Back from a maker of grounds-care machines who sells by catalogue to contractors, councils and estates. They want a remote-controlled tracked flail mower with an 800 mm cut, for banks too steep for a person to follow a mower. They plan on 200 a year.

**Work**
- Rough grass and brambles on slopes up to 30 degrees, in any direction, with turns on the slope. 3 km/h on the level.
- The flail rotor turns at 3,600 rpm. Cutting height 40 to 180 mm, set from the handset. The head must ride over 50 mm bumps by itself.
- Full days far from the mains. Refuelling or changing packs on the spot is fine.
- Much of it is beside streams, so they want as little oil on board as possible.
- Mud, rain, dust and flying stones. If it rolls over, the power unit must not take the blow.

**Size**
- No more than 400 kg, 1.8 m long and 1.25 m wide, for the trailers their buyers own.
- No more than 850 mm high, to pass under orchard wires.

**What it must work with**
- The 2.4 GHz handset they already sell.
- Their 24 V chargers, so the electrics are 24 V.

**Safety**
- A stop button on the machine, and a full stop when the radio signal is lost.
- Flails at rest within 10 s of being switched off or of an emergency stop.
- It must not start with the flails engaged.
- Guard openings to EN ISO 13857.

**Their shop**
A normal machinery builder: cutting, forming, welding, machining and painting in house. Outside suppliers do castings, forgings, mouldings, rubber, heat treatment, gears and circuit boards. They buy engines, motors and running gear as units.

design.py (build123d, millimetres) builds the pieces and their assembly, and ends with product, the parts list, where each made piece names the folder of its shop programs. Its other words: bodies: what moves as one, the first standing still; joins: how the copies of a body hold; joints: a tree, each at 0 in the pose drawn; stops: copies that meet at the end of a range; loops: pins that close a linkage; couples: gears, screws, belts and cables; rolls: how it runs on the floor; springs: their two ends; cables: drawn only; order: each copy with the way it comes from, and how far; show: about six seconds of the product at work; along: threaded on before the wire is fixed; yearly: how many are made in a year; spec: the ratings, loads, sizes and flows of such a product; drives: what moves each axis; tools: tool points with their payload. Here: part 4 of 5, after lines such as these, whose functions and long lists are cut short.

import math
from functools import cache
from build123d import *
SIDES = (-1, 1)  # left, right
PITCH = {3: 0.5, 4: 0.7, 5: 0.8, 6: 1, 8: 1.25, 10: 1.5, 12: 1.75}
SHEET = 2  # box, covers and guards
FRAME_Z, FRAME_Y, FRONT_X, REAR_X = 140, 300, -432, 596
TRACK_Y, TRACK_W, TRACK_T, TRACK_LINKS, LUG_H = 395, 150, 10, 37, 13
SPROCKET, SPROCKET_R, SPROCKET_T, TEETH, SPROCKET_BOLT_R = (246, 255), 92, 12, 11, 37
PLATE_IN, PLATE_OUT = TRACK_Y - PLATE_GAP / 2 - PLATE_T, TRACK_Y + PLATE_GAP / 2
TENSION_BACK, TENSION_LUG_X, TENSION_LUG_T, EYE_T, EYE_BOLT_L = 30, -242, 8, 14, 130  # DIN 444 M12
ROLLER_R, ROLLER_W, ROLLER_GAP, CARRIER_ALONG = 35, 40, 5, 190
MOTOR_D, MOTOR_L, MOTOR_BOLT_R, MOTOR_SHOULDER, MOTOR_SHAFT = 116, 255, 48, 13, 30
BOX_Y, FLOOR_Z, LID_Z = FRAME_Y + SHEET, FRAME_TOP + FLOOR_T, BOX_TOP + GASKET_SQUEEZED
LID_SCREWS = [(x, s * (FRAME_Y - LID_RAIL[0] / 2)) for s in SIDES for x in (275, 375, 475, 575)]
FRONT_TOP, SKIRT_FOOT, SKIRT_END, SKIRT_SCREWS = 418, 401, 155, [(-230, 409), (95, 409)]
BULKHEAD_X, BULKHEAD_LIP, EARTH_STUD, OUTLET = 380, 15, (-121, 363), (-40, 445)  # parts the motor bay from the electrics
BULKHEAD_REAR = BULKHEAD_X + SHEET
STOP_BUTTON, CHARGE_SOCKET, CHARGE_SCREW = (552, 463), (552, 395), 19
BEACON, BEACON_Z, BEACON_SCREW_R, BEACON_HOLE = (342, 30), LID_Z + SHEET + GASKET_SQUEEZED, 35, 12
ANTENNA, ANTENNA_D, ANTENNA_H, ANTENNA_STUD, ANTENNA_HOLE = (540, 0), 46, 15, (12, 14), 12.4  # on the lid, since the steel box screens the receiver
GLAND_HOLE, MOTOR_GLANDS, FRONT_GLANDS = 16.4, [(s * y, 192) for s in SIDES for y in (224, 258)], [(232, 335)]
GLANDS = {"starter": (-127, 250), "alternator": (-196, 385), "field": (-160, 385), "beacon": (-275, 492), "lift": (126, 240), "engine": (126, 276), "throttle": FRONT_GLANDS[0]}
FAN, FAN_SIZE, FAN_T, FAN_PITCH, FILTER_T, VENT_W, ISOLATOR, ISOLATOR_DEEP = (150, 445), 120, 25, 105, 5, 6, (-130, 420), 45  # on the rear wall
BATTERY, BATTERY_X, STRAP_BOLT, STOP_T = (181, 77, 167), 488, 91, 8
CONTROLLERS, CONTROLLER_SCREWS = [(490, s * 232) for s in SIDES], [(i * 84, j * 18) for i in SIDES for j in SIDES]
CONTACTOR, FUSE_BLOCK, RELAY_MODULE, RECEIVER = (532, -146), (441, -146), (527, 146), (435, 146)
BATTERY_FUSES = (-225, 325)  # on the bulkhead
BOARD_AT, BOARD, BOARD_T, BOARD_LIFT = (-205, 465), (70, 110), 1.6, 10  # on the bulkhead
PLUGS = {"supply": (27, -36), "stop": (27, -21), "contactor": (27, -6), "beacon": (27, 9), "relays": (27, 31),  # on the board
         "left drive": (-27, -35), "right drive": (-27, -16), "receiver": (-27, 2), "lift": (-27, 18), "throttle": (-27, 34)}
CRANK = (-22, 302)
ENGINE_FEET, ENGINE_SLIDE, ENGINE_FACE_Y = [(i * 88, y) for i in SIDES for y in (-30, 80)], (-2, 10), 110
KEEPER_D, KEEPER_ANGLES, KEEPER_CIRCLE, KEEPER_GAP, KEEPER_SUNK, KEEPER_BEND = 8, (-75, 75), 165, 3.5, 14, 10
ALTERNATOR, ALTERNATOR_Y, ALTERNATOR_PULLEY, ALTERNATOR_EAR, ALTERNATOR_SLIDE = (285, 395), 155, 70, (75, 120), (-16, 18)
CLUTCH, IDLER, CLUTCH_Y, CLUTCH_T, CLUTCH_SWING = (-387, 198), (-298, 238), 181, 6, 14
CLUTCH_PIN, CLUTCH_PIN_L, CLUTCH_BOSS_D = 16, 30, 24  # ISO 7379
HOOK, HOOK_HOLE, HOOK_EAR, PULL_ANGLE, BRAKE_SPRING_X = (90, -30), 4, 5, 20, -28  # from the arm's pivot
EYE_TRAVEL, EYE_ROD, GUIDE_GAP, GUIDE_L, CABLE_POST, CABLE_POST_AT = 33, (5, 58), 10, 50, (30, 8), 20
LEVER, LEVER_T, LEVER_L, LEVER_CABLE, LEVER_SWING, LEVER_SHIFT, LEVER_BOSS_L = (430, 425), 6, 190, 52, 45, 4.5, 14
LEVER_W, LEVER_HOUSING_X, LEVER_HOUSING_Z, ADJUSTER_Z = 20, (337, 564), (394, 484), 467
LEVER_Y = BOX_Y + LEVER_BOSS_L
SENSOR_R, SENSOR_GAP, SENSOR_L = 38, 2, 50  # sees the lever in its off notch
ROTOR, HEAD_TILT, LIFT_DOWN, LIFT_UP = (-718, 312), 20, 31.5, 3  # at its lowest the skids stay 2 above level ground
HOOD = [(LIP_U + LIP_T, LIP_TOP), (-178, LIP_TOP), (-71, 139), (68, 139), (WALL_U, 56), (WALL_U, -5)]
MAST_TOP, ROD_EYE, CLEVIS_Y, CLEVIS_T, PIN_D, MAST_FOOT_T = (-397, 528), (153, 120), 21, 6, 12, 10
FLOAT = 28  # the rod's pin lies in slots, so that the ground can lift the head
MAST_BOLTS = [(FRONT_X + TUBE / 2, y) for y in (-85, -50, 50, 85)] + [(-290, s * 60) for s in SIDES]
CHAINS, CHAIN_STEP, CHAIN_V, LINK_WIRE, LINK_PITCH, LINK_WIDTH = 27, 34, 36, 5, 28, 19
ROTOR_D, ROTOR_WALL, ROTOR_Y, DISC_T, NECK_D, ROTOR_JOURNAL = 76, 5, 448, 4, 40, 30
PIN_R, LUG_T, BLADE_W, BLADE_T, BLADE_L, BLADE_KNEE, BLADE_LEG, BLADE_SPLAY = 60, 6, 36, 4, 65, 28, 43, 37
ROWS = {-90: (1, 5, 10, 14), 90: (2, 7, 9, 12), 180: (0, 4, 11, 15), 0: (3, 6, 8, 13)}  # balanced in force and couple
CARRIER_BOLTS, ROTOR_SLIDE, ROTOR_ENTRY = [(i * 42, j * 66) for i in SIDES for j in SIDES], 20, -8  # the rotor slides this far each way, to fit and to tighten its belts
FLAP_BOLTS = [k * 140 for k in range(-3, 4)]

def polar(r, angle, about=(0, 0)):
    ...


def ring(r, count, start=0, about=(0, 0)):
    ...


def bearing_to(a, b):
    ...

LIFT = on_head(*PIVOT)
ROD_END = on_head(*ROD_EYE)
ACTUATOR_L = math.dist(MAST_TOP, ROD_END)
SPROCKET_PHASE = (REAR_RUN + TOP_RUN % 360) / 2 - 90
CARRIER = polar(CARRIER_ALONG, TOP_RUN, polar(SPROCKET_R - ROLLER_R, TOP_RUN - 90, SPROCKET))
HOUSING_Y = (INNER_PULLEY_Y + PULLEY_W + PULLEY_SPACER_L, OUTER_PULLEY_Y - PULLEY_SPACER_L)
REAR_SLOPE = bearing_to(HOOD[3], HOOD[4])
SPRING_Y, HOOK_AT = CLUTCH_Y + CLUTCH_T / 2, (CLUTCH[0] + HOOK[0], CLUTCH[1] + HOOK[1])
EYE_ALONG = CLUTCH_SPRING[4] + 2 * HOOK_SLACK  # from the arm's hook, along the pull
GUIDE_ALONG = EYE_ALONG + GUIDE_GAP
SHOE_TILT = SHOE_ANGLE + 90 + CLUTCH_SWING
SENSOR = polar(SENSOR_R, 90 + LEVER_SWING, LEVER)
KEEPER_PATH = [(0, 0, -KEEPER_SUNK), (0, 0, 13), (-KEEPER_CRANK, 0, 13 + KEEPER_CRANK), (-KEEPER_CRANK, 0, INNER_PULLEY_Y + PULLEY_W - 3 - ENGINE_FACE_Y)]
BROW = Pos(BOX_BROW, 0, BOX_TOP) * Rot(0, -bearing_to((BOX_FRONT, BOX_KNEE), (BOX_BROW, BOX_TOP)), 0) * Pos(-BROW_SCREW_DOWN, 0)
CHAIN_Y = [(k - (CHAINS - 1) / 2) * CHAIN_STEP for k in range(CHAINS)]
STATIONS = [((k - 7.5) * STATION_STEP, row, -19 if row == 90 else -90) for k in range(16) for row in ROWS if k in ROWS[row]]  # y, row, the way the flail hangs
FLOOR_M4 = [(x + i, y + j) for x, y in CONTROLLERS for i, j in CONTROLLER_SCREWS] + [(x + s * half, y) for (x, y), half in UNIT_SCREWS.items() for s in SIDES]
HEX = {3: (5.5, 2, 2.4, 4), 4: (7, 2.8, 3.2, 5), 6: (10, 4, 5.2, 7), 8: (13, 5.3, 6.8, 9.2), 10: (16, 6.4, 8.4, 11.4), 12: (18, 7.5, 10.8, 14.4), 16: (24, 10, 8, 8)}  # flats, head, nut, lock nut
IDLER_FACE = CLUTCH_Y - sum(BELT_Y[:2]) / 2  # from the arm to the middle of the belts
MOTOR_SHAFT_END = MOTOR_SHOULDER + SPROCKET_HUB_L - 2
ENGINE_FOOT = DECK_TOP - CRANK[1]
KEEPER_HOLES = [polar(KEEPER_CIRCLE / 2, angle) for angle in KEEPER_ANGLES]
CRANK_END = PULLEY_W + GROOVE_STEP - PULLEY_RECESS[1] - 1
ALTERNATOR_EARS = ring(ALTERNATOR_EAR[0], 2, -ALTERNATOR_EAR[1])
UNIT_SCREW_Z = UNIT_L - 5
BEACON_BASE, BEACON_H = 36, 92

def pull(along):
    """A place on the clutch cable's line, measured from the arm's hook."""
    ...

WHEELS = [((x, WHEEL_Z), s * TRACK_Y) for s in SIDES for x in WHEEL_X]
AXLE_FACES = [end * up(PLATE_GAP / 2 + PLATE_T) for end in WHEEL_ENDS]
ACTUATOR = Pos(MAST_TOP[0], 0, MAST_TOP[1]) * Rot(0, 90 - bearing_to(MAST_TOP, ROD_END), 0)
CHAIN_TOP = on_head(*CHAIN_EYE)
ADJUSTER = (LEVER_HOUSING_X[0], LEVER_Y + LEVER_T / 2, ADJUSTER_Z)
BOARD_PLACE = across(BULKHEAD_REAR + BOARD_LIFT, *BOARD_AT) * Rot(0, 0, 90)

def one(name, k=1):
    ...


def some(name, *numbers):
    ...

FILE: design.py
def every(name, count, first=1):
    return some(name, *range(first, first + count))


def pair(name, k):
    """The left and the right copy that belong to number k."""
    return every(name, 2, 2 * k - 1)


def xyz(xz, y):
    return [xz[0], y, xz[1]]


def made(material, finish, *names):
    return {name: {"folder": name.lower().replace(" ", "_"), "material": material, "finish": finish} for name in names}


def bought(what, finish, grams=None, **more):
    return {"bought": what, "finish": finish, **({"grams": grams} if grams else {}), **more}


def thread(d, start, end, male=False, pitch=None):
    return {"male": male, "d": d, "pitch": pitch or PITCH[d], "from": list(start), "to": list(end)}


def flange_bolt(d, length, finish):
    return bought(f"flange bolt DIN 6921 M{d}x{length}", finish, material="steel", threads=[thread(d, (0, 0, 0), (0, 0, -length), True)])


BLACK, GREY, ZINC, RED, STEEL = "#26282b paint", "#45484b paint", "zinc steel", "#d3202c paint", "blackened steel"
S235, S355, C45 = "mild steel S235", "structural steel S355", "steel C45"
DIESEL = "air-cooled diesel engine 192F, 8.6 kW at 3600 rpm, 24 V electric start, fixed fan grille in place of the recoil starter, dry paper air filter, throttle actuator and fuel solenoid"
GEARMOTOR = "brushless geared motor 24 V 850 W 3000 rpm, IP65, 115 N m up to 60 rpm after its 50:1 planetary gear and constant power from there to 100 rpm, Hall encoder, 10 N m spring brake on the motor"
LINEAR = "linear actuator 24 V 3000 N, 85 mm stroke, self-locking screw that holds 6000 N, adjustable limit switches and potentiometer"
STOP = "emergency stop button 22 mm with contact block 2 NC 10 A"
FLAT_IDLER, CABLE_END = "flanged flat idler pulley 125 x 39 with sealed bearing, 12 bore", "Bowden cable end M10 with sliding eye, 40 mm travel"
MASTER = "battery isolator switch 24 V 200 A"
GENERATOR, CHAIN, UCF, LAMP = "alternator 28 V 85 A with regulator and pulley", "chain 5 x 28, five links, zinc plated", "flange bearing unit UCF206", "LED beacon 24 V 5 W with wire guard"

PIECES = {
    **made(S235, BLACK, "Side rail", "Front beam", "Rear beam", "Cross member", "Outrigger", "Deck", "Inner track plate", "Outer track plate", "Motor gusset", "Tension lug", "Cover standoff", "Pivot tower", "Stop peg",
           "Foot pad", "Post socket", "Box floor", "Left box side", "Right box side", "Box front", "Brow panel", "Bulkhead", "Box rear", "Box lid", "Lid rail", "Brow rail", "Alternator bracket", "Battery stop",
           "Battery strap", "Guard lug", "Belt guard band", "Belt guard face", "Belt guard cheek", "Clutch boss", "Clutch arm", "Brake shoe", "Cable post", "Lever boss", "Lever housing", "Mast foot", "Mast cheek",
           "Pivot flange", "Arm collar"),
    **made(S235, GREY, "Left track cover", "Right track cover", "Left cage hoop", "Right cage hoop", "Cage top bar", "Cage front bar", "Cage post", "Post spigot", "Cage side rail", "Cage foot", "Hood skin", "Left end plate", "Right end plate",
           "Cross tube", "Lift arm", "Actuator lug", "Chain bar", "Screen hoop", "Short spacer", "Long spacer", "Visor cheek", "Edge strip", "Flap strip", "Skid runner", "Skid plate", "Bearing carrier",
           "Left guard face", "Left guard band", "Left guard pan", "Right guard face", "Right guard band", "Right guard pan"),
    "Jack lug": made(S235, GREY, "Guard lug")["Guard lug"],
    **made(S235, ZINC, "End washer", "Clutch lever"),
    "Belt keeper": {**made(S235, ZINC, "Belt keeper")["Belt keeper"], "threads": [thread(KEEPER_D, KEEPER_PATH[0], (0, 0, 8), True)]},
    **made(S355, BLACK, "Wheel hub", "Trunnion", "Countershaft housing"),
    **made(S355, STEEL, "Rotor tube", "Idle stub", "Drive stub", "Rotor disc", "Flail lug"),
    **made("steel DC01", BLACK, "Wheel cup"),
    **made(C45, ZINC, "Wheel axle", "Axle spacer", "Roller axle", "Roller spacer", "Roller sleeve", "Clevis pin", "Pulley spacer"),
    **made(C45, BLACK, "Roller", "Sprocket hub"),
    **made(C45, STEEL, "Countershaft", "Flail bush", "Straight blade", "Bent blade"),
    **made("wear steel 450 HB", BLACK, "Sprocket"),
    **made("cast iron", STEEL, "Belt pulley", "Brake pulley", "Engine pulley"),
    **made("phosphor bronze", "bronze", "Pivot bush"),
    **made("spring steel", STEEL, "Clutch spring", "Brake spring", "Lever spring"),
    **made("rubber EPDM", "black rubber", "Lid gasket", "Beacon gasket", "Rear flap", "Battery pad"),
    **made("FR4", "green", "Control board"),
    **{name: {"bought": size} for name, size in {
        "Axle bolt, thread lock": "ISO4017 M12x25", "Front axle bolt": "ISO4017 M12x45", "Tension nut": "ISO4032 M12", "Roller bolt, thread lock": "ISO4017 M8x20",
        "Gearmotor bolt, thread lock": "ISO4017 M10x25", "Sprocket bolt, thread lock": "ISO4017 M8x25", "Cover washer": "ISO7089 M8", "Cover screw, thread lock": "ISO7380 M8x16",
        "Shaft end bolt, thread lock": "ISO4017 M10x25", "Pivot end bolt, thread lock": "ISO4017 M10x20", "Adjuster nut": "ISO4032 M10", "Keeper nut": "ISO4032 M8",
        "Foot bolt, thread lock": "ISO4017 M8x14", "Post bolt, thread lock": "ISO4017 M10x30", "Lid rail screw, thread lock": "ISO7380 M6x12", "Lid screw, thread lock": "ISO7380 M6x12",
        "Beacon screw, locking patch": "ISO7380 M4x12", "Socket screw": "ISO7380 M4x12", "Socket nut": "ISO10511 M4", "Fan screw": "ISO7380 M4x40", "Fan nut": "ISO10511 M4",
        "Cable gland": "GLAND M16", "Gland nut": "ISO4035 M16x1.5", "Earth bolt": "ISO4017 M8x16", "Earth nut": "ISO7040 M8", "Strap bolt": "ISO4017 M6x16", "Strap nut": "ISO7040 M6",
        "Unit screw, locking patch": "ISO7380 M4x8", "Board screw, locking patch": "ISO7380 M3x6", "Mast bolt, thread lock": "ISO4017 M10x20", "Pin clip": "DIN6799 9",
        "Skirt screw": "ISO7380 M6x12", "Skirt nut": "ISO7040 M6", "Bulkhead screw": "ISO7380 M4x16", "Bulkhead nut": "ISO10511 M4", "Board nut": "ISO10511 M3",
        "Bracket bolt, thread lock": "ISO4017 M8x12", "Idler bolt": "ISO4017 M12x65", "Idler nut": "ISO7040 M12", "Sensor nut": "ISO4035 M12x1", "Antenna nut, thread lock": "ISO4035 M12x1",
        "Cheek bolt": "ISO4017 M8x20", "Cheek nut": "ISO7040 M8", "Hood screw": "ISO7380 M8x16", "Hood nut": "ISO7040 M8", "Jack screw": "ISO4017 M8x65", "Jack nut": "ISO4032 M8",
        "Edge strip screw": "ISO7380 M6x16", "Edge strip nut": "ISO7040 M6", "Flap bolt": "ISO4017 M6x20", "Flap nut": "ISO7040 M6", "Skid bolt, thread lock": "ISO4017 M8x14",
        "Insert set screw": "ISO4026 M6x6", "Bearing bolt": "ISO4017 M10x25", "Flail bolt": "ISO4017 M10x40", "Flail nut": "ISO7040 M10",
        # all ball bearings are the 2RS C3 kind, with a rubber seal on each side that isn't drawn
        "Wheel bearing 2RS outer": "BEARING 6204", "Wheel bearing 2RS inner": "BEARING 6204", "Roller bearing 2RS outer": "BEARING 6202", "Roller bearing 2RS inner": "BEARING 6202",
        "Countershaft bearing 2RS outer": "BEARING 6205", "Countershaft bearing 2RS inner": "BEARING 6205"}.items()},
    "Chain bolt, thread lock": flange_bolt(8, 16, STEEL),
    "Guard bolt, thread lock": flange_bolt(8, 16, STEEL),
    "Flange bolt, thread lock": flange_bolt(8, 16, ZINC),
    "Alternator bolt, thread lock": flange_bolt(10, 25, ZINC),
    "Engine bolt, thread lock": flange_bolt(10, 30, ZINC),
    "Carrier nut": bought("flange lock nut DIN 6926 M10", ZINC, material="steel", threads=[thread(10, (0, 0, 0), (0, 0, HEX[10][3]))]),
    "Axle washer": bought("thick washer DIN 7349 M12", ZINC, material="steel"),
    "Clutch pin, thread lock": bought("shoulder screw ISO 7379 16x30, M12", STEEL, material="steel", threads=[thread(12, (0, 0, -CLUTCH_PIN_L), (0, 0, -CLUTCH_PIN_L - 18), True)]),
    "Grease nipple": bought("grease nipple DIN 71412 A M6", ZINC, material="steel", threads=[thread(6, (0, 0, 0), (0, 0, -5.5), True)]),
    "Carrier bolt": flange_bolt(10, 30, ZINC),
    "Bearing lock washer": bought("wedge lock washer pair DIN 25201 M10, wide", ZINC, material="steel"),
    "Sprocket key": bought("parallel key DIN 6885 A 8x7x50", "steel", material="steel"),
    "Post washer": bought("large washer ISO 7093 M10", ZINC, material="steel"),
    "Key": bought("parallel key DIN 6885 A 8x7x25", "steel", material="steel"),
    "Tension screw": bought("eye bolt DIN 444 M12x130, fully threaded", ZINC, material="steel", threads=[thread(12, (EYE_BOLT_L, 0, EYE_T / 2), (25, 0, EYE_T / 2), True)]),
    "Cable adjuster": bought("Bowden cable adjuster M10, hollow, with nylon bush", ZINC, material="steel", threads=[thread(10, (0, 0, 0), (0, 0, -20), True)]),
    "Cable guide": bought(CABLE_END, ZINC, material="steel", threads=[thread(10, (0, 0, 0), (0, 0, GUIDE_L), True)]),
    "Cable eye": bought(CABLE_END, ZINC, material="steel"),
    "Clutch idler": bought(FLAT_IDLER, ZINC, 820, material="steel"),
    "Clutch idler hub": bought(FLAT_IDLER, ZINC, 90, material="steel"),
    "Tube plug": bought("ribbed tube plug 40 x 40", "black plastic", material="LDPE"),
    "Board spacer": bought("hexagon spacer M3x10, male and female", "brass", material="brass", threads=[thread(3, (0, 0, 0), (0, 0, -8), True), thread(3, (0, 0, BOARD_LIFT), (0, 0, 3))]),
    "Track": bought("rubber track 150 x 55 x 37 with steel cords and cores", "black rubber", 11000, material="rubber NR"),
    "Engine belt": bought("wrapped clutching V-belt B46.5 with aramid cords, 17 x 1181", "black rubber", 230, material="rubber CR"),
    "Rotor belt": bought("cogged V-belt BX35, 17 x 889", "black rubber", 180, material="rubber CR"),
    "Alternator belt": bought("cogged V-belt AVX13 x 950", "black rubber", 100, material="rubber CR"),
    "Gearmotor": bought(GEARMOTOR, BLACK, 10000, threads=[thread(10, (*xy, 0), (*xy, -20)) for xy in ring(MOTOR_BOLT_R, 4, 45)]),
    "Gearmotor shaft": bought(GEARMOTOR, "steel", 1000, threads=[thread(10, (0, 0, MOTOR_SHAFT_END), (0, 0, MOTOR_SHAFT_END - 24))]),
    "Engine block": bought(DIESEL, "aluminium", 43000, threads=[thread(10, (x, y, ENGINE_FOOT), (x, y, ENGINE_FOOT + 24)) for x, y in ENGINE_FEET]
                           + [thread(KEEPER_D, (x, ENGINE_FACE_Y, z), (x, ENGINE_FACE_Y - 18, z)) for x, z in KEEPER_HOLES]),
    "Crankshaft": bought(DIESEL, "steel", 650, threads=[thread(10, (0, 0, CRANK_END), (0, 0, CRANK_END - 24))]),
    "Fan cowl": bought(DIESEL, RED, 1500),
    "Fan grille": bought(DIESEL, BLACK, 700),
    "Fuel tank": bought(DIESEL, RED, 4500),
    "Fuel cap": bought(DIESEL, "black plastic", 60),
    "Air cleaner": bought(DIESEL, BLACK, 1300),
    "Precleaner bowl": bought(DIESEL, "clear", 60),
    "Precleaner lid": bought(DIESEL, GREY, 100),
    "Muffler": bought(DIESEL, BLACK, 2200),
    "Dipstick": bought(DIESEL, "#f07820 plastic", 20),
    "Alternator": bought(GENERATOR, "aluminium", 5400, threads=[thread(10, (*xy, 0), (*xy, -16)) for xy in ALTERNATOR_EARS]),
    "Alternator rotor": bought(GENERATOR, ZINC, 600),
    "Lift actuator": bought(LINEAR, "aluminium", 1900),
    "Lift actuator rod": bought(LINEAR, "chrome", 400),
    "Rotor bearing housing": bought(UCF, "#6d7276 paint", 850, material="cast iron"),
    "Rotor bearing insert": bought(UCF, "steel", 250, material="steel", threads=[thread(6, (21, 0, UNIT_SCREW_Z), (ROTOR_JOURNAL / 2, 0, UNIT_SCREW_Z))]),
    "Chain top link": bought(CHAIN, ZINC, material="steel"),
    "Chain strand": bought(CHAIN, ZINC, material="steel"),
    "Screen mesh": bought("expanded steel mesh 1 mm, cut to size", GREY, material=S235),
    "Brake lining": bought("moulded brake lining 20 x 16 x 5, for a 125 drum", "#5a4636 plastic", material="phenolic laminate"),
    "Lever sensor": bought("inductive switch M12x1, 24 V 200 mA, normally open, 4 mm range, IP67", "chrome", 30, threads=[thread(12, (0, 0, 0), (0, 0, -SENSOR_L), True, 1)]),
    "Lever grip": bought("rubber grip for flat bar 20 x 6", "black rubber", material="rubber EPDM"),
    "Battery": bought("sealed lead-acid battery 12 V 20 Ah", "black plastic", 5900),
    "Motor controller": bought("brushless motor controller 24 V 50 A, 100 A peak, with brake output, field weakening, and flux braking above 29 V", "aluminium", 900),
    "Main contactor": bought("DC contactor 24 V 200 A", "black plastic", 400),
    "Fuse block": bought("fuse block 32 V with negative bus: a through stud, one 20 A and three 5 A ways", "black plastic", 180),
    "Battery fuse block": bought("battery fuse block 32 V: 150 A main, one 100 A and one 10 A way", "black plastic", 180),
    "Relay module": bought("relay module 24 V, four 40 A changeover relays", "black plastic", 220),
    "Radio receiver": bought("radio control receiver 2.4 GHz, serial output, SMA connector for the external antenna", "black plastic", 30),
    "Antenna": bought("puck antenna 2.4 GHz, 46 x 15, IP67, M12x1 stud, 1 m coaxial lead with SMA plug", "black plastic", 45, threads=[thread(ANTENNA_STUD[0], (0, 0, 0), (0, 0, -ANTENNA_STUD[1]), True, 1)]),
    "Emergency stop button": bought(STOP, "#d3202c plastic", 40, threads=[thread(22, (0, 0, 0), (0, 0, -18), True, 1.5)]),
    "Stop contact block": bought(STOP, "black plastic", 40, threads=[thread(22, (0, 0, 0), (0, 0, 20), pitch=1.5)]),
    "Battery isolator": bought(MASTER, "black plastic", 140, threads=[thread(22, (0, 0, 12), (0, 0, 0), True, 1.5)]),
    "Isolator knob": bought(MASTER, "#d3202c plastic", 20, threads=[thread(22, (0, 0, 0), (0, 0, 10.5), pitch=1.5)]),
    "Cooling fan": bought("fan 120 x 25, 24 V 9 W, 200 m3/h, IP68", "black plastic", 210),
    "Fan filter": bought("fan filter 120 x 5, washable foam mat in a frame", "black plastic", 20),
    "Charging socket": bought("charging socket 24 V 10 A with flap", "black plastic", 30),
    "Beacon base": bought(LAMP, "black plastic", 180, threads=[thread(4, (*xy, 0), (*xy, 12)) for xy in ring(BEACON_SCREW_R, 3)] + [thread(80, (0, 0, BEACON_BASE + 8), (0, 0, BEACON_BASE), True, 2)]),
    "Beacon lens": bought(LAMP, "#ffa500 plastic", 80, threads=[thread(80, (0, 0, BEACON_BASE), (0, 0, BEACON_BASE + 9), pitch=2)]),
    "Beacon guard": bought(LAMP, "#e8e8e8 paint", 80),
}

ENGINE_PARTS = [one(n) for n in PIECES if PIECES[n].get("bought") == DIESEL]
HANDS = ("left", "right")
WHEEL_NAMES = [f"{hand} {wheel}" for hand in HANDS for wheel in ("front idler", "front road wheel", "rear road wheel", "rear idler")]
ROLLER_NAMES = ["left carrier roller", "right carrier roller"]
CHAIN_NAMES = [f"chain {k + 1}" for k in range(CHAINS)]
BLADES = [(f"flail {k} {hand} blade", copy, y + d * BLADE_T, row, hang) for k, (y, row, hang) in enumerate(STATIONS, 1)
          for d, hand, copy in zip((-1, 1, 0), (*HANDS, "middle"), (*pair("Bent blade", k), one("Straight blade", k)))]


def key(k):
    """The key of shaft end k: two sprockets, then four pulleys."""
    return one("Sprocket key", k) if k <= 2 else one("Key", k - 2)


def shaft_end(k):
    return [key(k), one("End washer", k), one("Shaft end bolt, thread lock", k)]


BODIES = {
    "chassis": [one("Side rail")],
    **{f"{hand} sprocket": [one("Gearmotor shaft", k), one("Sprocket hub", k), one("Sprocket", k), *every("Sprocket bolt, thread lock", 4, 4 * k - 3), *shaft_end(k)] for k, hand in enumerate(HANDS, 1)},
    **{name: [one("Wheel hub", k), *pair("Wheel cup", k), *pair("Wheel bearing 2RS outer", k)] for k, name in enumerate(WHEEL_NAMES, 1)},
    **{name: [one("Roller", k), *pair("Roller bearing 2RS outer", k)] for k, name in enumerate(ROLLER_NAMES, 1)},
    "crankshaft": [one("Crankshaft"), one("Engine pulley"), *shaft_end(3)],
    "alternator": [one("Alternator rotor")],
    "clutch arm": [one(n) for n in ("Clutch arm", "Clutch boss", "Brake shoe", "Brake lining", "Clutch idler hub", "Idler bolt", "Idler nut")],
    "clutch idler": [one("Clutch idler")],
    "cable eye": [one("Cable eye")],
    "clutch lever": [one("Clutch lever"), one("Lever grip")],
    "actuator": [one("Lift actuator")],
    "actuator rod": [one("Lift actuator rod")],
    "float pin": [one("Clevis pin", 2), one("Pin clip", 2)],
    "head": [*[one(n) for n in ("Hood skin", "Left end plate", "Right end plate", "Chain bar", "Screen hoop", "Screen mesh", "Rear flap", "Flap strip", "Trunnion", "Countershaft housing", "Left guard face",
                                "Left guard band", "Right guard face", "Right guard band", "Right guard pan", "Left guard pan", "Arm collar", "Cross tube")], one("Tube plug", 5),
             *[c for n, count in {"Lift arm": 2, "Actuator lug": 2, "Short spacer": 3, "Long spacer": 4, "Visor cheek": 2, "Cheek bolt": 2, "Cheek nut": 2, "Edge strip": 2, "Edge strip screw": 4, "Edge strip nut": 4,
                                  "Flap bolt": len(FLAP_BOLTS), "Flap nut": len(FLAP_BOLTS), "Hood screw": 2, "Hood nut": 2, "Jack lug": 2, "Jack screw": 2, "Jack nut": 2, "Skid plate": 2,
                                  "Chain top link": CHAINS, "Chain bolt, thread lock": CHAINS, "Skid runner": 2, "Skid bolt, thread lock": 8, "Bearing carrier": 2, "Carrier bolt": 8, "Carrier nut": 8,
                                  "Rotor bearing housing": 2, "Bearing bolt": 8, "Bearing lock washer": 8, "Guard bolt, thread lock": 3, "Pivot flange": 2, "Flange bolt, thread lock": 12,
                                  "Countershaft bearing 2RS outer": 2, "Rotor belt": 2}.items() for c in every(n, count)],
             *every("Guard bolt, thread lock", 4, 6)],
    "countershaft": [one("Countershaft"), *every("Countershaft bearing 2RS inner", 2), *every("Pulley spacer", 2), one("Brake pulley"), one("Belt pulley"), *shaft_end(4), *shaft_end(5)],
    "rotor": [one("Rotor tube"), one("Idle stub"), one("Drive stub"), one("Belt pulley", 2), *shaft_end(6),
              *[c for n, count in {"Rotor disc": 2, "Rotor bearing insert": 2, "Insert set screw": 2, "Flail lug": 32, "Flail bush": 16, "Flail bolt": 16, "Flail nut": 16}.items() for c in every(n, count)]],
    **{name: [copy] for name, copy, *_ in BLADES},
    **{name: [one("Chain strand", k)] for k, name in enumerate(CHAIN_NAMES, 1)},
}


def joined(how, to, *copies):
    return [[copy, to, how] for copy in copies]


def side_joins(k):
    """The joins of the left (1) or right (2) half. Welds are MIG fillets."""
    outriggers, hand = every("Outrigger", 3, 3 * k - 2), HANDS[k - 1].capitalize()
    rail, inner, outer, side, end = one("Side rail", k), one("Inner track plate", k), one("Outer track plate", k), one(hand + " box side"), one(hand + " end plate")
    return [
        *joined("weld", rail, one("Front beam"), one("Rear beam"), *every("Cross member", 3), *outriggers, one("Foot pad", k), one("Post socket", k), one("Box floor")),
        *joined("weld", inner, *outriggers, *pair("Motor gusset", k), one("Tension lug", (2, 3)[k - 1])),
        *joined("weld", outriggers[-1], *pair("Motor gusset", k)),
        *joined("weld", outer, *outriggers, one("Tension lug", (1, 4)[k - 1]), *every("Cover standoff", 4, 4 * k - 3)),
        *joined("weld", one("Pivot tower", k), one("Deck"), one("Stop peg", k)),
        *joined("weld", side, one("Box floor"), one("Box front"), one("Bulkhead"), one("Box rear"), one("Post socket", k)),
        *joined("weld", one(hand + " cage hoop"), one("Cage post", k), *every("Cage top bar", 2), one("Cage front bar"), one("Cage side rail", k), one("Cage foot", k)),
        *joined("weld", end, one("Hood skin"), one("Chain bar"), one("Screen hoop"), one("Jack lug", k), *(every("Short spacer", 3), every("Long spacer", 4))[k - 1]),
        *joined("weld", one("Hood skin"), one("Lift arm", k), one("Actuator lug", k)),
        [one("Skid runner", k), one("Skid plate", k), "weld"], [one("Lid rail", k), one("Brow rail"), "weld"],
        *joined("weld", one(("Idle stub", "Drive stub")[k - 1]), one("Rotor tube"), one("Rotor disc", k)), [one("Rotor disc", k), one("Rotor tube"), "weld"],
        *joined("press", one(("Front beam", "Rear beam")[k - 1]), *pair("Tube plug", k)),
        *joined("weld", one("Cage post", k), one("Cage side rail", k), one("Post spigot", k)), [one("Mast cheek", k), one("Mast foot"), "weld"], [one("Battery stop", k), one("Box floor"), "weld"],
        [one(hand + " guard band"), one(hand + " guard face"), "weld"], [one("Pivot flange", k), one(("Trunnion", "Countershaft housing")[k - 1]), "weld"],
        [one("Pivot bush", k), one("Pivot tower", k), "press"], [key(k), one("Gearmotor shaft", k), "press"], [key(3 + k), one("Countershaft"), "press"],
        [one("Countershaft bearing 2RS inner", k), one("Countershaft"), "press"], [one("Pin clip", k), one("Clevis pin", k), "snap"],
    ]


JOINS = [
    *side_joins(1), *side_joins(2),
    *joined("weld", one("Deck"), one("Front beam"), *every("Cross member", 2), one("Cable post"), *every("Guard lug", 2)),
    *joined("weld", one("Box floor"), one("Box front"), one("Bulkhead"), one("Box rear")), [one("Guard lug", 3), one("Box front"), "weld"],
    *joined("weld", one("Right box side"), one("Lever boss"), one("Short spacer", 4)), [one("Short spacer", 5), one("Box rear"), "weld"],
    *joined("weld", one("Belt guard band"), one("Belt guard face"), one("Belt guard cheek")), [one("Right guard pan"), one("Right guard face"), "weld"], [one("Left guard pan"), one("Left guard face"), "weld"],
    *joined("weld", one("Cross tube"), one("Hood skin"), one("Right end plate"), *every("Lift arm", 2), *every("Actuator lug", 2)), [one("Tube plug", 5), one("Cross tube"), "press"],
    *joined("weld", one("Rotor tube"), *every("Flail lug", 32)),
    *joined("weld", one("Clutch arm"), one("Clutch boss"), one("Brake shoe")), [one("Brake lining"), one("Brake shoe"), "glue"],
    [one("Left cage hoop"), one("Right cage hoop"), "weld"], [one("Chain bar"), one("Hood skin"), "weld"], [one("Screen mesh"), one("Screen hoop"), "weld"],
    [one("Battery pad"), one("Battery strap"), "glue"], [key(3), one("Crankshaft"), "press"], [key(6), one("Drive stub"), "press"], [one("Lever grip"), one("Clutch lever"), "press"],
    *[join for k in range(1, 9) for join in (*joined("weld", one("Wheel hub", k), *pair("Wheel cup", k)), *joined("press", one("Wheel hub", k), *pair("Wheel bearing 2RS outer", k)))],
    *[join for k in (1, 2) for join in joined("press", one("Roller", k), *pair("Roller bearing 2RS outer", k))],
]

FORWARD = [0, -1, 0]  # the axis of a wheel that rolls ahead


def hinge(name, on, at, axis=(0, 1, 0), moves=None, **more):
    return {"name": name, "type": "hinge", "on": on, "moves": moves or name, "at": at, "axis": list(axis), **more}


def stroke_at(lift):
    return math.dist(MAST_TOP, polar(math.dist(LIFT, ROD_END), bearing_to(LIFT, ROD_END) - lift, LIFT)) - ACTUATOR_L


HANGING = {"float.slide": 0}  # off the ground, the head's weight keeps the rod's pin in the end of its slots

JOINTS = [
    hinge("lift", "chassis", xyz(LIFT, 0), moves="head", range=[-LIFT_DOWN, LIFT_UP], after=HANGING),
    {"name": "float", "type": "turn-slide", "on": "head", "moves": "float pin", "at": xyz(ROD_END, 0), "axis": xyz(polar(1, REAR_SLOPE - 90 - HEAD_TILT), 0), "about": [0, 1, 0], "range": {"slide": [0, FLOAT]},
     "after": {"lift": 0}, "holds_by": "load"},
    hinge("actuator swing", "chassis", xyz(MAST_TOP, 0), moves="actuator", range=[-5, 1]),
    {"name": "actuator stroke", "type": "slide", "on": "actuator", "moves": "actuator rod", "at": xyz(ROD_END, 0), "axis": xyz(polar(1, bearing_to(MAST_TOP, ROD_END)), 0), "range": [stroke_at(LIFT_UP), stroke_at(-LIFT_DOWN)],
     "holds_by": [one("Lift actuator rod"), one("Lift actuator")]},
    *[hinge(f"{hand} sprocket", "chassis", xyz(SPROCKET, s * TRACK_Y), FORWARD) for s, hand in zip(SIDES, HANDS)],
    *[hinge(name, "chassis", xyz(*wheel), FORWARD) for name, wheel in zip(WHEEL_NAMES, WHEELS)],
    *[hinge(name, "chassis", xyz(CARRIER, s * (PLATE_OUT - ROLLER_GAP - ROLLER_W / 2)), FORWARD) for s, name in zip(SIDES, ROLLER_NAMES)],
    hinge("crankshaft", "chassis", xyz(CRANK, 100)),
    hinge("alternator", "chassis", xyz(ALTERNATOR, ALTERNATOR_Y)),
    hinge("countershaft", "head", xyz(LIFT, sum(HOUSING_Y) / 2)),
    hinge("rotor", "head", xyz(ROTOR, 0)),
    {"name": "clutch lever", "type": "turn-slide", "on": "chassis", "moves": "clutch lever", "at": xyz(LEVER, LEVER_Y), "axis": [0, 1, 0], "range": {"slide": [0, LEVER_SHIFT], "turn": [-LEVER_SWING, 0]},
     "after": {"clutch lever.slide": LEVER_SHIFT}, "holds_by": [one("Clutch lever"), one("Lever housing")]},
    {"name": "cable eye", "type": "slide", "on": "chassis", "moves": "cable eye", "at": list(pull(GUIDE_ALONG).position), "axis": xyz(polar(-1, PULL_ANGLE), 0), "range": [0, EYE_TRAVEL]},
    hinge("clutch arm", "chassis", xyz(CLUTCH, SPRING_Y), range=[0, CLUTCH_SWING]),
    hinge("clutch idler", "clutch arm", xyz(IDLER, CLUTCH_Y - IDLER_FACE)),
    *[hinge(name, "rotor", xyz(polar(PIN_R, row, ROTOR), y), slack=True) for name, _, y, row, _ in BLADES],
    *[hinge(name, "head", xyz(CHAIN_TOP, y), slack=True) for name, y in zip(CHAIN_NAMES, CHAIN_Y)],
]

COUPLES = [
    {"follows": "countershaft", "drive": "crankshaft", "between": [one("Brake pulley"), one("Engine pulley")], "belt": one("Engine belt")},
    {"follows": "rotor", "drive": "countershaft", "between": some("Belt pulley", 2, 1), "belt": one("Rotor belt")},
    {"follows": "alternator", "drive": "crankshaft", "between": [one("Alternator rotor"), one("Engine pulley")], "belt": one("Alternator belt")},
    {"follows": "clutch idler", "drive": "crankshaft", "between": [one("Clutch idler"), one("Engine pulley")], "belt": one("Engine belt"), "crossed": True},
    *[{"follows": name, "drive": "clutch lever.turn", "ratio": -travel / LEVER_SWING, "cable": True} for name, travel in (("cable eye", EYE_TRAVEL), ("clutch arm", CLUTCH_SWING))],
    *[{"follows": name, "drive": f"{HANDS[k // 4]} sprocket", "between": [one("Wheel cup", 2 * k + 1), one("Sprocket", k // 4 + 1)], "belt": one("Track", k // 4 + 1)} for k, name in enumerate(WHEEL_NAMES)],
    *[{"follows": ROLLER_NAMES[k], "drive": f"{hand} sprocket", "between": [one("Roller", k + 1), one("Sprocket", k + 1)], "belt": one("Track", k + 1)} for k, hand in enumerate(HANDS)],
]

# ---------------------------------------------------------------- order of assembly

REAR, FRONT, RIGHT, LEFT, ABOVE, BELOW = [1, 0, 0], [-1, 0, 0], [0, 1, 0], [0, -1, 0], [0, 0, 1], [0, 0, -1]
OUT = {1: LEFT, 2: RIGHT}
IN = {1: RIGHT, 2: LEFT}


def head_way(angle, length=1):
    """A direction or a move in the head's frame, from its u axis."""
    return xyz(polar(length, angle - HEAD_TILT), 0)


def put(copies, way=None, travel=60):
    return {"put": [copies] if isinstance(copies, str) else copies, **({"from": way, "travel": travel} if way else {})}


def steer(copies, *moves):
    return {"put": [copies] if isinstance(copies, str) else copies, "path": [list(move) for move in moves]}


def group(name, *steps):
    return {"group": name, "steps": list(steps)}


def both(name, travel=60, count=1):
    """The left copies from the left, then the right ones from the right."""
    return [put(every(name, count, (k - 1) * count + 1), OUT[k], travel) for k in OUT]


def bearing(name, k, way):
    return put([one(name + " bearing 2RS outer", k), one(name + " bearing 2RS inner", k)], way)


def levered_on(*belts):
    return [{"put": [belt], "in_place": "wound"} for belt in belts]


def keyed(hub, k, way, key_way=REAR):
    return [put(key(k), key_way, 20), put(hub, way, 80), put(one("End washer", k), way, 30), put(one("Shaft end bolt, thread lock", k), way, 45)]


def roller_steps(k, way):
    """way: from the roller toward the plate that carries it."""
    back = [-v for v in way]
    return group(f"roller {k}", put(one("Roller", k)), bearing("Roller", 2 * k, back), put(one("Roller axle", k), back), put(one("Roller sleeve", k), way),
                 bearing("Roller", 2 * k - 1, way), put(one("Roller spacer", k), way))


def wheel_steps(k):
    left, right = 2 * k - 1, 2 * k
    return [group(f"wheel {k}", put(one("Wheel hub", k)), put(one("Wheel cup", left), LEFT), put(one("Wheel cup", right), RIGHT), bearing("Wheel", left, LEFT), put(one("Wheel axle", k), RIGHT, 140),
                  bearing("Wheel", right, RIGHT), put(one("Axle spacer", left), LEFT), put(one("Axle spacer", right), RIGHT)), put(f"@wheel {k}", FRONT if k % 4 == 1 else BELOW, 200)]


FRONT_WASHERS = (1, 2, 9, 10)


def tensioner_steps(k):
    way = OUT[2 - k % 2]
    return [group(f"tensioner {k}", put(one("Tension screw", k)), put(one("Tension nut", 2 * k - 1), REAR)), put(f"@tensioner {k}", FRONT, 150),
            *[put(one("Axle washer", n), BELOW) for n in (FRONT_WASHERS[k - 1], len(AXLE_FACES) + k)], put(one("Front axle bolt", k), way), put(one("Tension nut", 2 * k), REAR, 35)]


def track_steps(k):
    return [steer([one("Gearmotor", k), one("Gearmotor shaft", k)], (0, -SIDES[k - 1] * 108, 0), (20, 0, 0), (0, 0, 400)), put(every("Gearmotor bolt, thread lock", 4, 4 * k - 3), OUT[k]),
            put(key(k), xyz(polar(1, SPROCKET_PHASE), 0), 80), put(one("Sprocket hub", k), OUT[k], 200),
            steer(one("Sprocket", k), (0, SIDES[k - 1] * 20, 0), (0, 0, 300)), put(every("Sprocket bolt, thread lock", 4, 4 * k - 3), OUT[k], 150),
            put(one("End washer", k), OUT[k], 120), put(one("Shaft end bolt, thread lock", k), OUT[k], 120),
            roller_steps(k, OUT[k]), put(f"@roller {k}", ABOVE, 100), put(one("Roller bolt, thread lock", k), OUT[k]), *levered_on(one("Track", k))]


def flail_steps(k):
    return [group(f"flail {k}", put(one("Flail bush", k)), put(one("Straight blade", k), LEFT), put(one("Bent blade", 2 * k - 1), LEFT), put(one("Bent blade", 2 * k), RIGHT)),
            put(f"@flail {k}", xyz(polar(1, STATIONS[k - 1][1]), 0), 150), put(one("Flail bolt", k), LEFT, 42), put(one("Flail nut", k), RIGHT, 20)]


def head_side_steps(k):
    return [put(one("Bearing carrier", k), OUT[k], 100), put(every("Carrier bolt", 4, 4 * k - 3), OUT[k]),
            *[steer(every("Carrier nut", 2, 4 * k + n), (0, -SIDES[k - 1] * 22, 0), head_way(angle, 60), head_way(-90, 300)) for n, angle in ((-3, 180), (-1, 0))],
            put([one("Rotor bearing housing", k), one("Rotor bearing insert", k)], OUT[k], 100), put(every("Bearing lock washer", 4, 4 * k - 3), OUT[k]), put(every("Bearing bolt", 4, 4 * k - 3), OUT[k]), put(one("Insert set screw", k), REAR, 20),
            group(f"jack {k}", put(one("Jack screw", k)), put(one("Jack nut", k), head_way(180))), put(f"@jack {k}", head_way(0), 40),
            group(f"skid {k}", put(one("Skid runner", k)), put(one("Skid plate", k), head_way(90))),
            put(f"@skid {k}", head_way(-90), 100), put(every("Skid bolt, thread lock", 4, 4 * k - 3), OUT[k]),
            put(one("Visor cheek", k), OUT[k]), put(one("Cheek bolt", k), OUT[k]), put(one("Cheek nut", k), IN[k], 25)]


SLOPE_WAY, REAR_SLOPE_WAY = head_way(bearing_to(HOOD[1], HOOD[2]) + 90), head_way(REAR_SLOPE + 90)
PULL_WAY = xyz(polar(1, PULL_ANGLE), 0)
OUTER_GLANDS = len(MOTOR_GLANDS + FRONT_GLANDS)
ORDER = [
    # the chassis and its box are welded, then coated
    put(one("Side rail")), put(every("Cross member", 3), RIGHT), put(one("Side rail", 2), RIGHT), put(one("Front beam"), FRONT), put(one("Rear beam"), REAR), *both("Outrigger", 60, 3),
    put(some("Foot pad", 1, 2) + some("Post socket", 1, 2), ABOVE), *both("Inner track plate", 200), *both("Motor gusset", 60, 2),
    put(one("Tension lug", 2), BELOW), put(one("Tension lug", 3), BELOW), *both("Outer track plate"),
    put(one("Tension lug"), LEFT), put(one("Tension lug", 4), RIGHT), *both("Cover standoff", 60, 4), put(one("Deck"), ABOVE, 200),
    put([*every("Pivot tower", 2), one("Cable post"), *every("Guard lug", 2)], ABOVE, 200), *both("Stop peg"),
    put(one("Box floor"), ABOVE, 300), put(every("Battery stop", 2), ABOVE), put([one("Box front"), one("Bulkhead")], ABOVE, 300), put(one("Guard lug", 3), FRONT),
    put([one("Left box side"), one("Right box side")], ABOVE, 400), put(one("Box rear"), REAR, 100), put([one("Lever boss"), *every("Short spacer", 2, 4)], RIGHT),
    *both("Pivot bush"), put(every("Grease nipple", 2), ABOVE), put(some("Tube plug", 1, 3), LEFT), put(some("Tube plug", 2, 4), RIGHT),
    # running gear
    *[step for k in range(1, 9) for step in wheel_steps(k)], *[put(some("Axle washer", *[n for n in range(k, 17, 2) if n not in FRONT_WASHERS]), OUT[k], 40) for k in OUT],
    put(some("Axle bolt, thread lock", *range(1, 13, 2)), LEFT, 40), put(some("Axle bolt, thread lock", *range(2, 13, 2)), RIGHT, 40),
    *[step for k in range(1, 5) for step in tensioner_steps(k)], *track_steps(2), *track_steps(1),
    # alternator, clutch and engine
    put(every("Cable gland", OUTER_GLANDS), FRONT, 30), put(every("Gland nut", OUTER_GLANDS), REAR), put(one("Earth bolt"), FRONT), put(one("Earth nut"), REAR),
    group("alternator", put(one("Alternator bracket")), put([one("Alternator"), one("Alternator rotor")], LEFT), put(every("Alternator bolt, thread lock", 2), RIGHT)), put("@alternator", ABOVE, 400),
    put(every("Bracket bolt, thread lock", 2), FRONT), put(every("Bracket bolt, thread lock", 2, 3), REAR), put(one("Bracket bolt, thread lock", 5), BELOW),
    group("cable end", put([one("Cable guide"), one("Cable eye")]), put(one("Adjuster nut", 2), PULL_WAY)), steer("@cable end", xyz(polar(-40, PULL_ANGLE), 0), (0, 0, 400)), put(one("Adjuster nut", 3), PULL_WAY),
    group("clutch arm", put(one("Clutch arm")), put(one("Clutch boss"), LEFT), put(one("Brake shoe"), xyz(polar(1, SHOE_TILT + 90), 0)), put(one("Brake lining"), xyz(polar(1, SHOE_TILT + 90), 0)),
          put([one("Clutch idler"), one("Clutch idler hub")], LEFT), put(one("Idler bolt"), LEFT, 80), put(one("Idler nut"), RIGHT)),
    put(one("Brake spring"), ABOVE), steer("@clutch arm", (0, 0, 25), (0, -20, 0), (0, 0, 300)), put(one("Clutch pin, thread lock"), LEFT), put(one("Clutch spring"), ABOVE),
    steer(ENGINE_PARTS, (-20, -60, 0), (0, 0, 600)), put(every("Engine bolt, thread lock", 4), BELOW),
    *[step for k in (1, 2) for step in (group(f"keeper {k}", put(one("Belt keeper", k)), put(one("Keeper nut", k), LEFT, 20)), put(f"@keeper {k}", RIGHT, 40))], *keyed(one("Engine pulley"), 3, RIGHT),
    # the head
    group("rotor", put(one("Rotor tube")), *[put([c for k, (_, r, _) in enumerate(STATIONS, 1) if r == row for c in pair("Flail lug", k)], xyz(polar(1, row), 0)) for row in ROWS],
          put(one("Idle stub"), LEFT), put(one("Drive stub"), RIGHT), *both("Rotor disc", 120), *[step for k in range(1, 17) for step in flail_steps(k)]),
    group("head", put(one("Hood skin")), put(one("Chain bar"), head_way(180)), put(one("Cross tube"), REAR_SLOPE_WAY),
          put(every("Lift arm", 2) + every("Actuator lug", 2), REAR_SLOPE_WAY), put(one("Left end plate"), LEFT), put(one("Right end plate"), RIGHT),
          put(every("Short spacer", 3), LEFT), put(every("Long spacer", 4), RIGHT), *both("Jack lug"), put(one("Screen hoop"), head_way(90)), put(one("Screen mesh"), head_way(45)),
          steer(one("Tube plug", 5), (0, -18, 0), head_way(REAR_SLOPE + 90, 80)),
          put(one("Rear flap"), head_way(-60), 100), put(one("Flap strip"), head_way(-60), 100), put(every("Flap bolt", len(FLAP_BOLTS)), head_way(0), 20), put(every("Flap nut", len(FLAP_BOLTS)), head_way(180)),
          put(every("Edge strip", 2), SLOPE_WAY), put(every("Edge strip screw", 4), SLOPE_WAY), put(every("Edge strip nut", 4), [-v for v in SLOPE_WAY], 350),
          *both("Hood screw"), *[steer(one("Hood nut", k), (0, -s * 25, 0), head_way(-90, 300)) for k, s in enumerate(SIDES, 1)],
          steer("@rotor", head_way(0, ROTOR_ENTRY), head_way(-90, 250)), *head_side_steps(1), *head_side_steps(2),
          *[put([one("Chain top link", k), one("Chain strand", k)], head_way(180)) for k in range(1, CHAINS + 1)], put(every("Chain bolt, thread lock", CHAINS), head_way(180))),
    put("@head", ABOVE, 500),
    group("trunnion", put(one("Trunnion")), put(one("Pivot flange"), LEFT)), put("@trunnion", LEFT, 70), put(every("Flange bolt, thread lock", 4), LEFT, 30),
    group("countershaft", put(one("Countershaft housing")), put(one("Pivot flange", 2), RIGHT), bearing("Countershaft", 1, LEFT), put(one("Countershaft"), RIGHT, 400), bearing("Countershaft", 2, RIGHT)),
    put(one("Arm collar"), RIGHT), put("@countershaft", RIGHT, 450), put(every("Flange bolt, thread lock", 4, 5), RIGHT),
    *[steer(some("Flange bolt, thread lock", *numbers), (0, 25, 0), (x, 0, 0), (0, 0, 500)) for numbers, x in (((9, 12), 25), ((10, 11), -12))], put(one("Pulley spacer"), LEFT), put(one("Pulley spacer", 2), RIGHT),
    *keyed(one("Brake pulley"), 4, LEFT), *keyed(one("Belt pulley"), 5, RIGHT), *keyed(one("Belt pulley", 2), 6, RIGHT),
    *levered_on(*every("Engine belt", 2), one("Alternator belt"), *every("Rotor belt", 2)),
    group("mast", put(one("Mast foot")), put(every("Mast cheek", 2), ABOVE)), put("@mast", ABOVE, 600), put(every("Mast bolt, thread lock", len(MAST_BOLTS)), ABOVE, 30),
    put([one("Lift actuator"), one("Lift actuator rod")], ABOVE, 300), put(every("Clevis pin", 2), LEFT, 70), put(every("Pin clip", 2), REAR, 20),
    # electrics and the lever, with the batteries last
    put([*every("Motor controller", 2), one("Main contactor"), one("Fuse block"), one("Relay module"), one("Radio receiver")], ABOVE, 400), put(every("Unit screw, locking patch", len(FLOOR_M4)), ABOVE),
    put([*every("Cable gland", len(GLANDS), OUTER_GLANDS + 1), *every("Board spacer", 4), one("Battery fuse block"), one("Fan filter", 2)], REAR),
    steer(every("Board nut", 4) + every("Bulkhead screw", 6), (-22, 0, 0), (0, 0, 400)), put(every("Bulkhead nut", 6), REAR),
    *[steer(one("Gland nut", k), (-12, 0, 0), (0, -200 * (name in ("lift", "engine")) + 10, 0), (0, 0, 400)) for k, name in enumerate(GLANDS, OUTER_GLANDS + 1)],
    put(one("Control board"), REAR), put(every("Board screw, locking patch", 4), REAR), put([one("Emergency stop button"), one("Charging socket")], LEFT), put(one("Stop contact block"), RIGHT), put(every("Socket screw", 2), LEFT),
    steer(every("Socket nut", 2), (0, 70, 0), (0, 0, 300)), put([one("Battery isolator"), one("Fan filter")], FRONT), put(one("Cooling fan"), FRONT), put(one("Isolator knob"), REAR), put(every("Fan screw", 4), REAR),
    put(every("Fan nut", 4), FRONT, 30),
    group("sensor", put(one("Lever sensor")), put(one("Sensor nut", 2), RIGHT)), put("@sensor", RIGHT), steer(one("Sensor nut"), (0, -45, 0), (30, 0, 0), (0, 0, 300)),
    put(one("Clutch lever"), RIGHT), put(one("Lever spring"), RIGHT), put(one("End washer", 7), RIGHT), put(one("Pivot end bolt, thread lock"), RIGHT),
    group("lever housing", put(one("Lever housing")), put(one("Cable adjuster"), FRONT), put(one("Adjuster nut"), REAR, 25)), put("@lever housing", ABOVE, 250),
    put(every("Guard bolt, thread lock", 2, 4), RIGHT), put(one("Lever grip"), ABOVE),
    put(one("Battery"), ABOVE, 400), put(one("Battery", 2), ABOVE, 400), group("strap", put(one("Battery strap")), put(one("Battery pad"), BELOW, 200)), put("@strap", ABOVE, 400), put(every("Strap bolt", 2), ABOVE),
    put(every("Strap nut", 2), BELOW), group("lid frame", put(one("Brow rail")), *both("Lid rail")), put("@lid frame", ABOVE), *both("Lid rail screw, thread lock", 30, 2),
    put(one("Brow panel"), ABOVE, 200), put(every("Lid rail screw, thread lock", 2, 5), list(Plane(BROW).z_dir)),
    steer(every("Skirt screw", 2), (-20, 0, 0), (0, 55, 0), (0, 0, 300)), *[steer(one("Skirt nut", k), (14, 0, 0), (0, -100 - y, 0), (70, 0, 0), (0, 0, 300)) for k, (y, _) in enumerate(SKIRT_SCREWS, 1)],
    group("lid", put(one("Box lid")), put(one("Beacon gasket"), ABOVE), put([one("Beacon base"), one("Beacon lens"), one("Beacon guard")], ABOVE), put(every("Beacon screw, locking patch", 3), BELOW),
          put(one("Antenna"), ABOVE), put(one("Antenna nut, thread lock"), BELOW)),
    put(one("Lid gasket"), ABOVE), put("@lid", ABOVE, 100), put(every("Lid screw, thread lock", len(LID_SCREWS)), ABOVE),
    # guards, cage and covers
    group("belt guard", put(one("Belt guard band")), put(one("Belt guard face"), RIGHT), put(one("Belt guard cheek"), LEFT)), steer("@belt guard", (0, 0, 20), (3, 0, 0), (0, 0, 500)),
    *[steer(some("Guard bolt, thread lock", *numbers), (0, s * 25, 0), (-45, 0, 0), (0, 0, 500)) for s, numbers in zip(SIDES, ((10,), (11, 12)))],
    group("cage", put(one("Left cage hoop")), put([*every("Cage top bar", 2), one("Cage front bar")], RIGHT), put(one("Right cage hoop"), RIGHT), put(every("Cage foot", 2), BELOW), put(every("Cage post", 2), BELOW),
          put(every("Post spigot", 2), BELOW), *both("Cage side rail")),
    put("@cage", ABOVE, 600), put(some("Foot bolt, thread lock", 1, 3), ABOVE, 500), *[steer(one("Foot bolt, thread lock", 2 * k), (0, 0, 130), (0, s * 300, 0)) for k, s in enumerate(SIDES, 1)], *both("Post washer", 30), *both("Post bolt, thread lock", 70),
    group("left guard", put(one("Left guard face")), put([one("Left guard band"), one("Left guard pan")], RIGHT)), put("@left guard", LEFT, 120),
    group("right guard", put(one("Right guard face")), put([one("Right guard band"), one("Right guard pan")], LEFT)), put("@right guard", RIGHT, 120),
    put(every("Guard bolt, thread lock", 3), LEFT), put(every("Guard bolt, thread lock", 4, 6), RIGHT),
    put(one("Left track cover"), LEFT), put(one("Right track cover"), RIGHT), *both("Cover washer", 30, 4), *both("Cover screw, thread lock", 30, 4),
]

# ---------------------------------------------------------------- cables


def lead(d, colour, *corners, bend=3.5, ends=("chassis", "chassis")):
    """A cable along straight runs, bent at each corner with a radius of bend diameters."""
    points = [Vector(corner) for corner in corners]
    ways = [(b - a).normalized() for a, b in zip(points, points[1:])]
    through = [(ends[0], points[0], ways[0])]
    for corner, before, after in zip(points[1:], ways, ways[1:]):
        back = bend * d * math.tan(math.radians(before.get_angle(after) / 2))
        through += [("chassis", corner + way * s * back, way) for s, way in zip(SIDES, (before, after)) if s > 0 or (corner - through[-1][1]).dot(way) > back + 1]
    through = through[:-1] if (points[-1] - through[-1][1]).dot(ways[-1]) < 1 else through
    return {"d": d, "finish": colour + " rubber", "through": [[body, [round(v, 1) for v in p], [round(v, 3) for v in way]] for body, p, way in [*through, (ends[1], points[-1], ways[-1])]]}


def plug(name, x):
    """From a plug of the board rearward to a value of x."""
    start, y, z = (BOARD_PLACE * Pos(*PLUGS[name], BOARD_T + 1)).position
    return (start, y, z), (x, y, z)


def onto(unit, dx, dy, z, top):
    """Down from a height onto a unit's terminal."""
    return (unit[0] + dx, unit[1] + dy, z), (unit[0] + dx, unit[1] + dy, FLOOR_Z + top)


def gland(name, rear, front):
    """Forward through a gland of the bulkhead, between two values of x."""
    return (rear, *GLANDS[name]), (front, *GLANDS[name])


def battery_fuse(dy, dz, x, top):
    """Forward from a value of x onto a terminal of the battery's fuse block."""
    return (x, BATTERY_FUSES[0] + dy, BATTERY_FUSES[1] + dz), (BULKHEAD_REAR + top, BATTERY_FUSES[0] + dy, BATTERY_FUSES[1] + dz)


def behind(controller, dy, z):
    """Down the rear wall from a height, and into a motor controller's power terminal."""
    x, y = CONTROLLERS[controller]
    return (REAR_X - 6.5, y + dy, z), (REAR_X - 6.5, y + dy, 195), (x + 75, y + dy, 195)


POLES = [(BATTERY_X - BATTERY[0] / 2 + 13, s * BATTERY[1] / 2 + i * 24, FLOOR_Z + BATTERY[2] + 8) for s in SIDES for i in SIDES]
PLUS, MINUS = POLES[0], POLES[3]
STUDS = [(REAR_X - SHEET - ISOLATOR_DEEP - 10, ISOLATOR[0] + s * 14, ISOLATOR[1]) for s in SIDES]
EARTH, OUTER_EARTH = (BULKHEAD_REAR + 16, *EARTH_STUD), (BULKHEAD_X - 7, *EARTH_STUD)
LEAD_IN = tuple((ACTUATOR * Pos(-40, 0, 18)).position), tuple((ACTUATOR * Pos(-40, 0, -45)).position)

# Supply rails
#   24 V battery: two 12 V 20 Ah blocks in series. The alternator (28 V, 85 A, 100 A fuse) and the socket (10 A, 10 A fuse) charge it at the battery's fuse block, ahead of the isolator,
#     so the alternator never loses its battery. The 150 A main fuse feeds the isolator, and that the fuse block: switched off, the field and the fuel solenoid drop out and the engine stops.
#   24 V traction: the main contactor to both motor controllers (50 A, 100 A peak), in 25 mm2 cable; 84 A at the rated torque, 80 A on a slope of 35 degrees.
#     Downhill the motors feed the rail and the regulator cuts the field; above 29 V the controllers brake in the windings instead, and stop on the spring brakes if these get hot.
#   24 V auxiliaries, each by a two-core lead from its fuse and the negative bus: relay module (20 A), cooling fan, control board and alternator field (5 A each).
#   5 V, 0.6 A, from the board's converter, which bears 72 V: the processor, the receiver and the lift's potentiometer.
#   Negative: from the battery to both controllers and the earth stud; from the stud to the engine, the alternator and the negative bus.
# Loads and inputs
#   Track motors, 850 W: their controller, by a three-phase cable; Hall sensors and spring brake by the thin cable beside it. Speed and direction come from the board's drive plugs.
#   Lift actuator, 6 A: two relays that reverse it, by the lead up the mast, which also brings its potentiometer back to the board's lift plug.
#   Starter: main fuse and earth cable; its solenoid and the fuel solenoid: the other two relays, by the engine lead. Throttle actuator: the board's throttle plug.
#   Lever sensor: in series with the start relay's coil, by its lead to the relay module, so that the engine cranks only with the clutch lever in its off notch.
#   Receiver: the board's receiver plug; the antenna on the lid, by its coaxial lead to the receiver's SMA socket.
#   Contactor coil, relay coils and beacon: the board's drivers. The stop button's contacts feed all the coils, so it drops the contactor, lets the brakes close and shuts off the fuel.
CABLES = [
    lead(8, "black", POLES[1], POLES[2]),
    lead(8, "red", PLUS, (445, -105, PLUS[2]), (478, -160, 330), *battery_fuse(14.5, 0, 478, 42)),
    lead(8, "red", *battery_fuse(-14.5, 0, 494, 42)[::-1], (494, *STUDS[0][1:]), STUDS[0]),
    lead(8, "red", STUDS[1], (500, *STUDS[1][1:]), (500, STUDS[1][1], 320), *onto(FUSE_BLOCK, 14.5, 0, 240, 42)),
    lead(8, "red", *onto(FUSE_BLOCK, -14.5, 0, 300, 42)[::-1], *onto(CONTACTOR, -12, 0, 300, 78)),
    lead(8, "red", *onto(CONTACTOR, 12, 0, 290, 78)[::-1], *behind(0, 17, 290), bend=3),
    lead(8, "red", (CONTACTOR[0] + 24, CONTACTOR[1], 222), (586, CONTACTOR[1], 222), (586, 120, 222), *behind(1, -17, 222)[1:], bend=3),
    lead(8, "black", MINUS, (450, 100, MINUS[2]), (500, 190, MINUS[2]), *behind(1, 18, MINUS[2]), bend=3),
    lead(8, "black", MINUS, (450, MINUS[1], 355), *behind(0, -18, 355), bend=3),
    lead(8, "black", MINUS, (430, 20, EARTH_STUD[1]), (430, *EARTH_STUD), EARTH),
    lead(6, "black", *onto(FUSE_BLOCK, -22, -19, 290, 34)[::-1], (412, -135, 350), EARTH),
    lead(8, "black", OUTER_EARTH, (340, -100, 345), (320, -20, 315), (240, 40, 195), (88, 40, 195)),
    lead(8, "black", (262, 15, 420), (262, -60, 420), (330, *EARTH_STUD), OUTER_EARTH),
    lead(8, "red", (ALTERNATOR[0] + 25, 3, ALTERNATOR[1]), (ALTERNATOR[0] + 25, -90, 410), *gland("alternator", 470, 330)[::-1], *battery_fuse(0, 19, 470, 34), bend=3),
    lead(4, "grey", *onto(FUSE_BLOCK, -8, -19, 330, 34)[::-1], *gland("field", 433, 255), (255, -60, 372), (255, 15, 372)),
    lead(8, "red", *onto(FUSE_BLOCK, 0, 19, 250, 34)[::-1], gland("starter", 0, 338)[1], (338, 0, 250), (250, 0, 212), (126, 0, 212), (126, 0, 254)),
    lead(5, "black", (CHARGE_SOCKET[0], 24 - BOX_Y, CHARGE_SOCKET[1]), (CHARGE_SOCKET[0], -245, CHARGE_SOCKET[1]), *battery_fuse(0, -19, 510, 34)),
    lead(7, "red", *onto(FUSE_BLOCK, 22, 19, 385, 34)[::-1], *onto(RELAY_MODULE, 17, 0, 385, 50)),
    lead(4, "grey", *onto(FUSE_BLOCK, 8, -19, 250, 34)[::-1], (540, -185, 300), (565, -100, 368), (REAR_X - 14, FAN[0] - 40, 368), (REAR_X - 14, FAN[0] - 40, FAN[1] - FAN_SIZE / 2)),
    *[lead(10, "black", (CONTROLLERS[0][0] - 75, y, z), (311, y, z), xyz(polar(MOTOR_D / 2, -45, SPROCKET), y)) for y, z in MOTOR_GLANDS[::2]],
    *[lead(6, "grey", (CONTROLLERS[0][0] - 75, y, z), (309, y, z), (285, y, 216)) for y, z in MOTOR_GLANDS[1::2]],
    lead(5, "red", *plug("supply", 508), (508, -172, 290), *onto(FUSE_BLOCK, 22, -19, 235, 34)),
    lead(5, "yellow", *plug("stop", STOP_BUTTON[0]), (STOP_BUTTON[0], -220, STOP_BUTTON[1]), (STOP_BUTTON[0], 48 - FRAME_Y, STOP_BUTTON[1])),
    lead(5, "grey", *plug("contactor", 522), *onto(CONTACTOR, -10, -17, 340, 70)),
    lead(5, "grey", *plug("beacon", 445), *gland("beacon", 445, BEACON[0]), (*BEACON, GLANDS["beacon"][1]), (*BEACON, BEACON_Z)),
    lead(6, "grey", *plug("relays", 420), (424, -190, 520), (424, RELAY_MODULE[1], 520), *onto(RELAY_MODULE, -17, 0, 520, 50)),
    lead(5, "grey", *plug("left drive", 444), (444, -180, 400), *onto(CONTROLLERS[0], -46, 45, 300, 50)),
    lead(5, "grey", *plug("right drive", 454), *onto(CONTROLLERS[1], -36, -45, BOARD_AT[1] - 27, 50)),
    lead(4, "grey", *plug("receiver", 465), (465, RECEIVER[1], BOARD_AT[1] - 27), *onto(RECEIVER, 11, 0, 300, 26)),
    lead(4, "grey", *plug("lift", 476), (476, 126, BOARD_AT[1] - 27), *onto(RELAY_MODULE, 10, -20, 300, 42)),
    lead(4, "grey", xyz(SENSOR, LEVER_Y - SENSOR_GAP - SENSOR_L), xyz(SENSOR, 235), (540, 200, SENSOR[1]), *onto(RELAY_MODULE, 26, 20, 300, 42)),
    lead(6, "black", *onto(RELAY_MODULE, -8, -20, GLANDS["engine"][1], 42)[::-1], gland("engine", 0, 322)[1], (322, 20, 268), (200, 20, 232), (90, 20, 232)),
    lead(7, "black", *onto(RELAY_MODULE, -26, -20, GLANDS["lift"][1], 42)[::-1], gland("lift", 0, 335)[1], (335, -36, 198), (128, -36, 198), (128, -160, 300), (70, -160, 385), (-14, -160, 412), (-140, -160, 372),
         (-275, -160, 363), (-335, -55, 420), (-350, -60, 570), (-322, -15, 592), *LEAD_IN[::-1],
         ends=("chassis", "actuator")),
    lead(5, "black", *plug("throttle", 487), (487, GLANDS["throttle"][0], BOARD_AT[1] - 27), *gland("throttle", 487, 128), (136, 262, 430), (136, 262, 712), (75, 258, 712), (-100, 130, 530), (-75, 78, 530), bend=6),
    lead(3, "black", (*ANTENNA, LID_Z + SHEET - ANTENNA_STUD[1]), (*ANTENNA, 480), *onto(RECEIVER, -11, 0, 480, 26), bend=8),  # the antenna's coaxial lead
    lead(6, "black", (-66, 0, 598), (-95, 0, 668), (-168, 20, 672), (-200, 48, 587), bend=7),  # fuel return hose
    lead(5, "black", (LEVER[0] - LEVER_W / 2, ADJUSTER[1], LEVER[1] + LEVER_CABLE), (375, *ADJUSTER[1:]), (300, *ADJUSTER[1:]), (215, ADJUSTER[1], 410), (128, 314, 408), (47, 262, 323), (-70, 250, 262),
         tuple(pull(GUIDE_ALONG + GUIDE_L + 24).position), tuple(pull(EYE_ALONG + EYE_ROD[1]).position), bend=9, ends=("clutch lever", "cable eye")),  # Bowden cable
]
CABLES[-1]["through"].append(["clutch arm", [round(v, 1) for v in pull(HOOK_EAR).position], CABLES[-1]["through"][-1][2]])

SWUNG_OUT = {name: (hang - row + 180) % 360 - 180 for name, _, _, row, hang in BLADES}
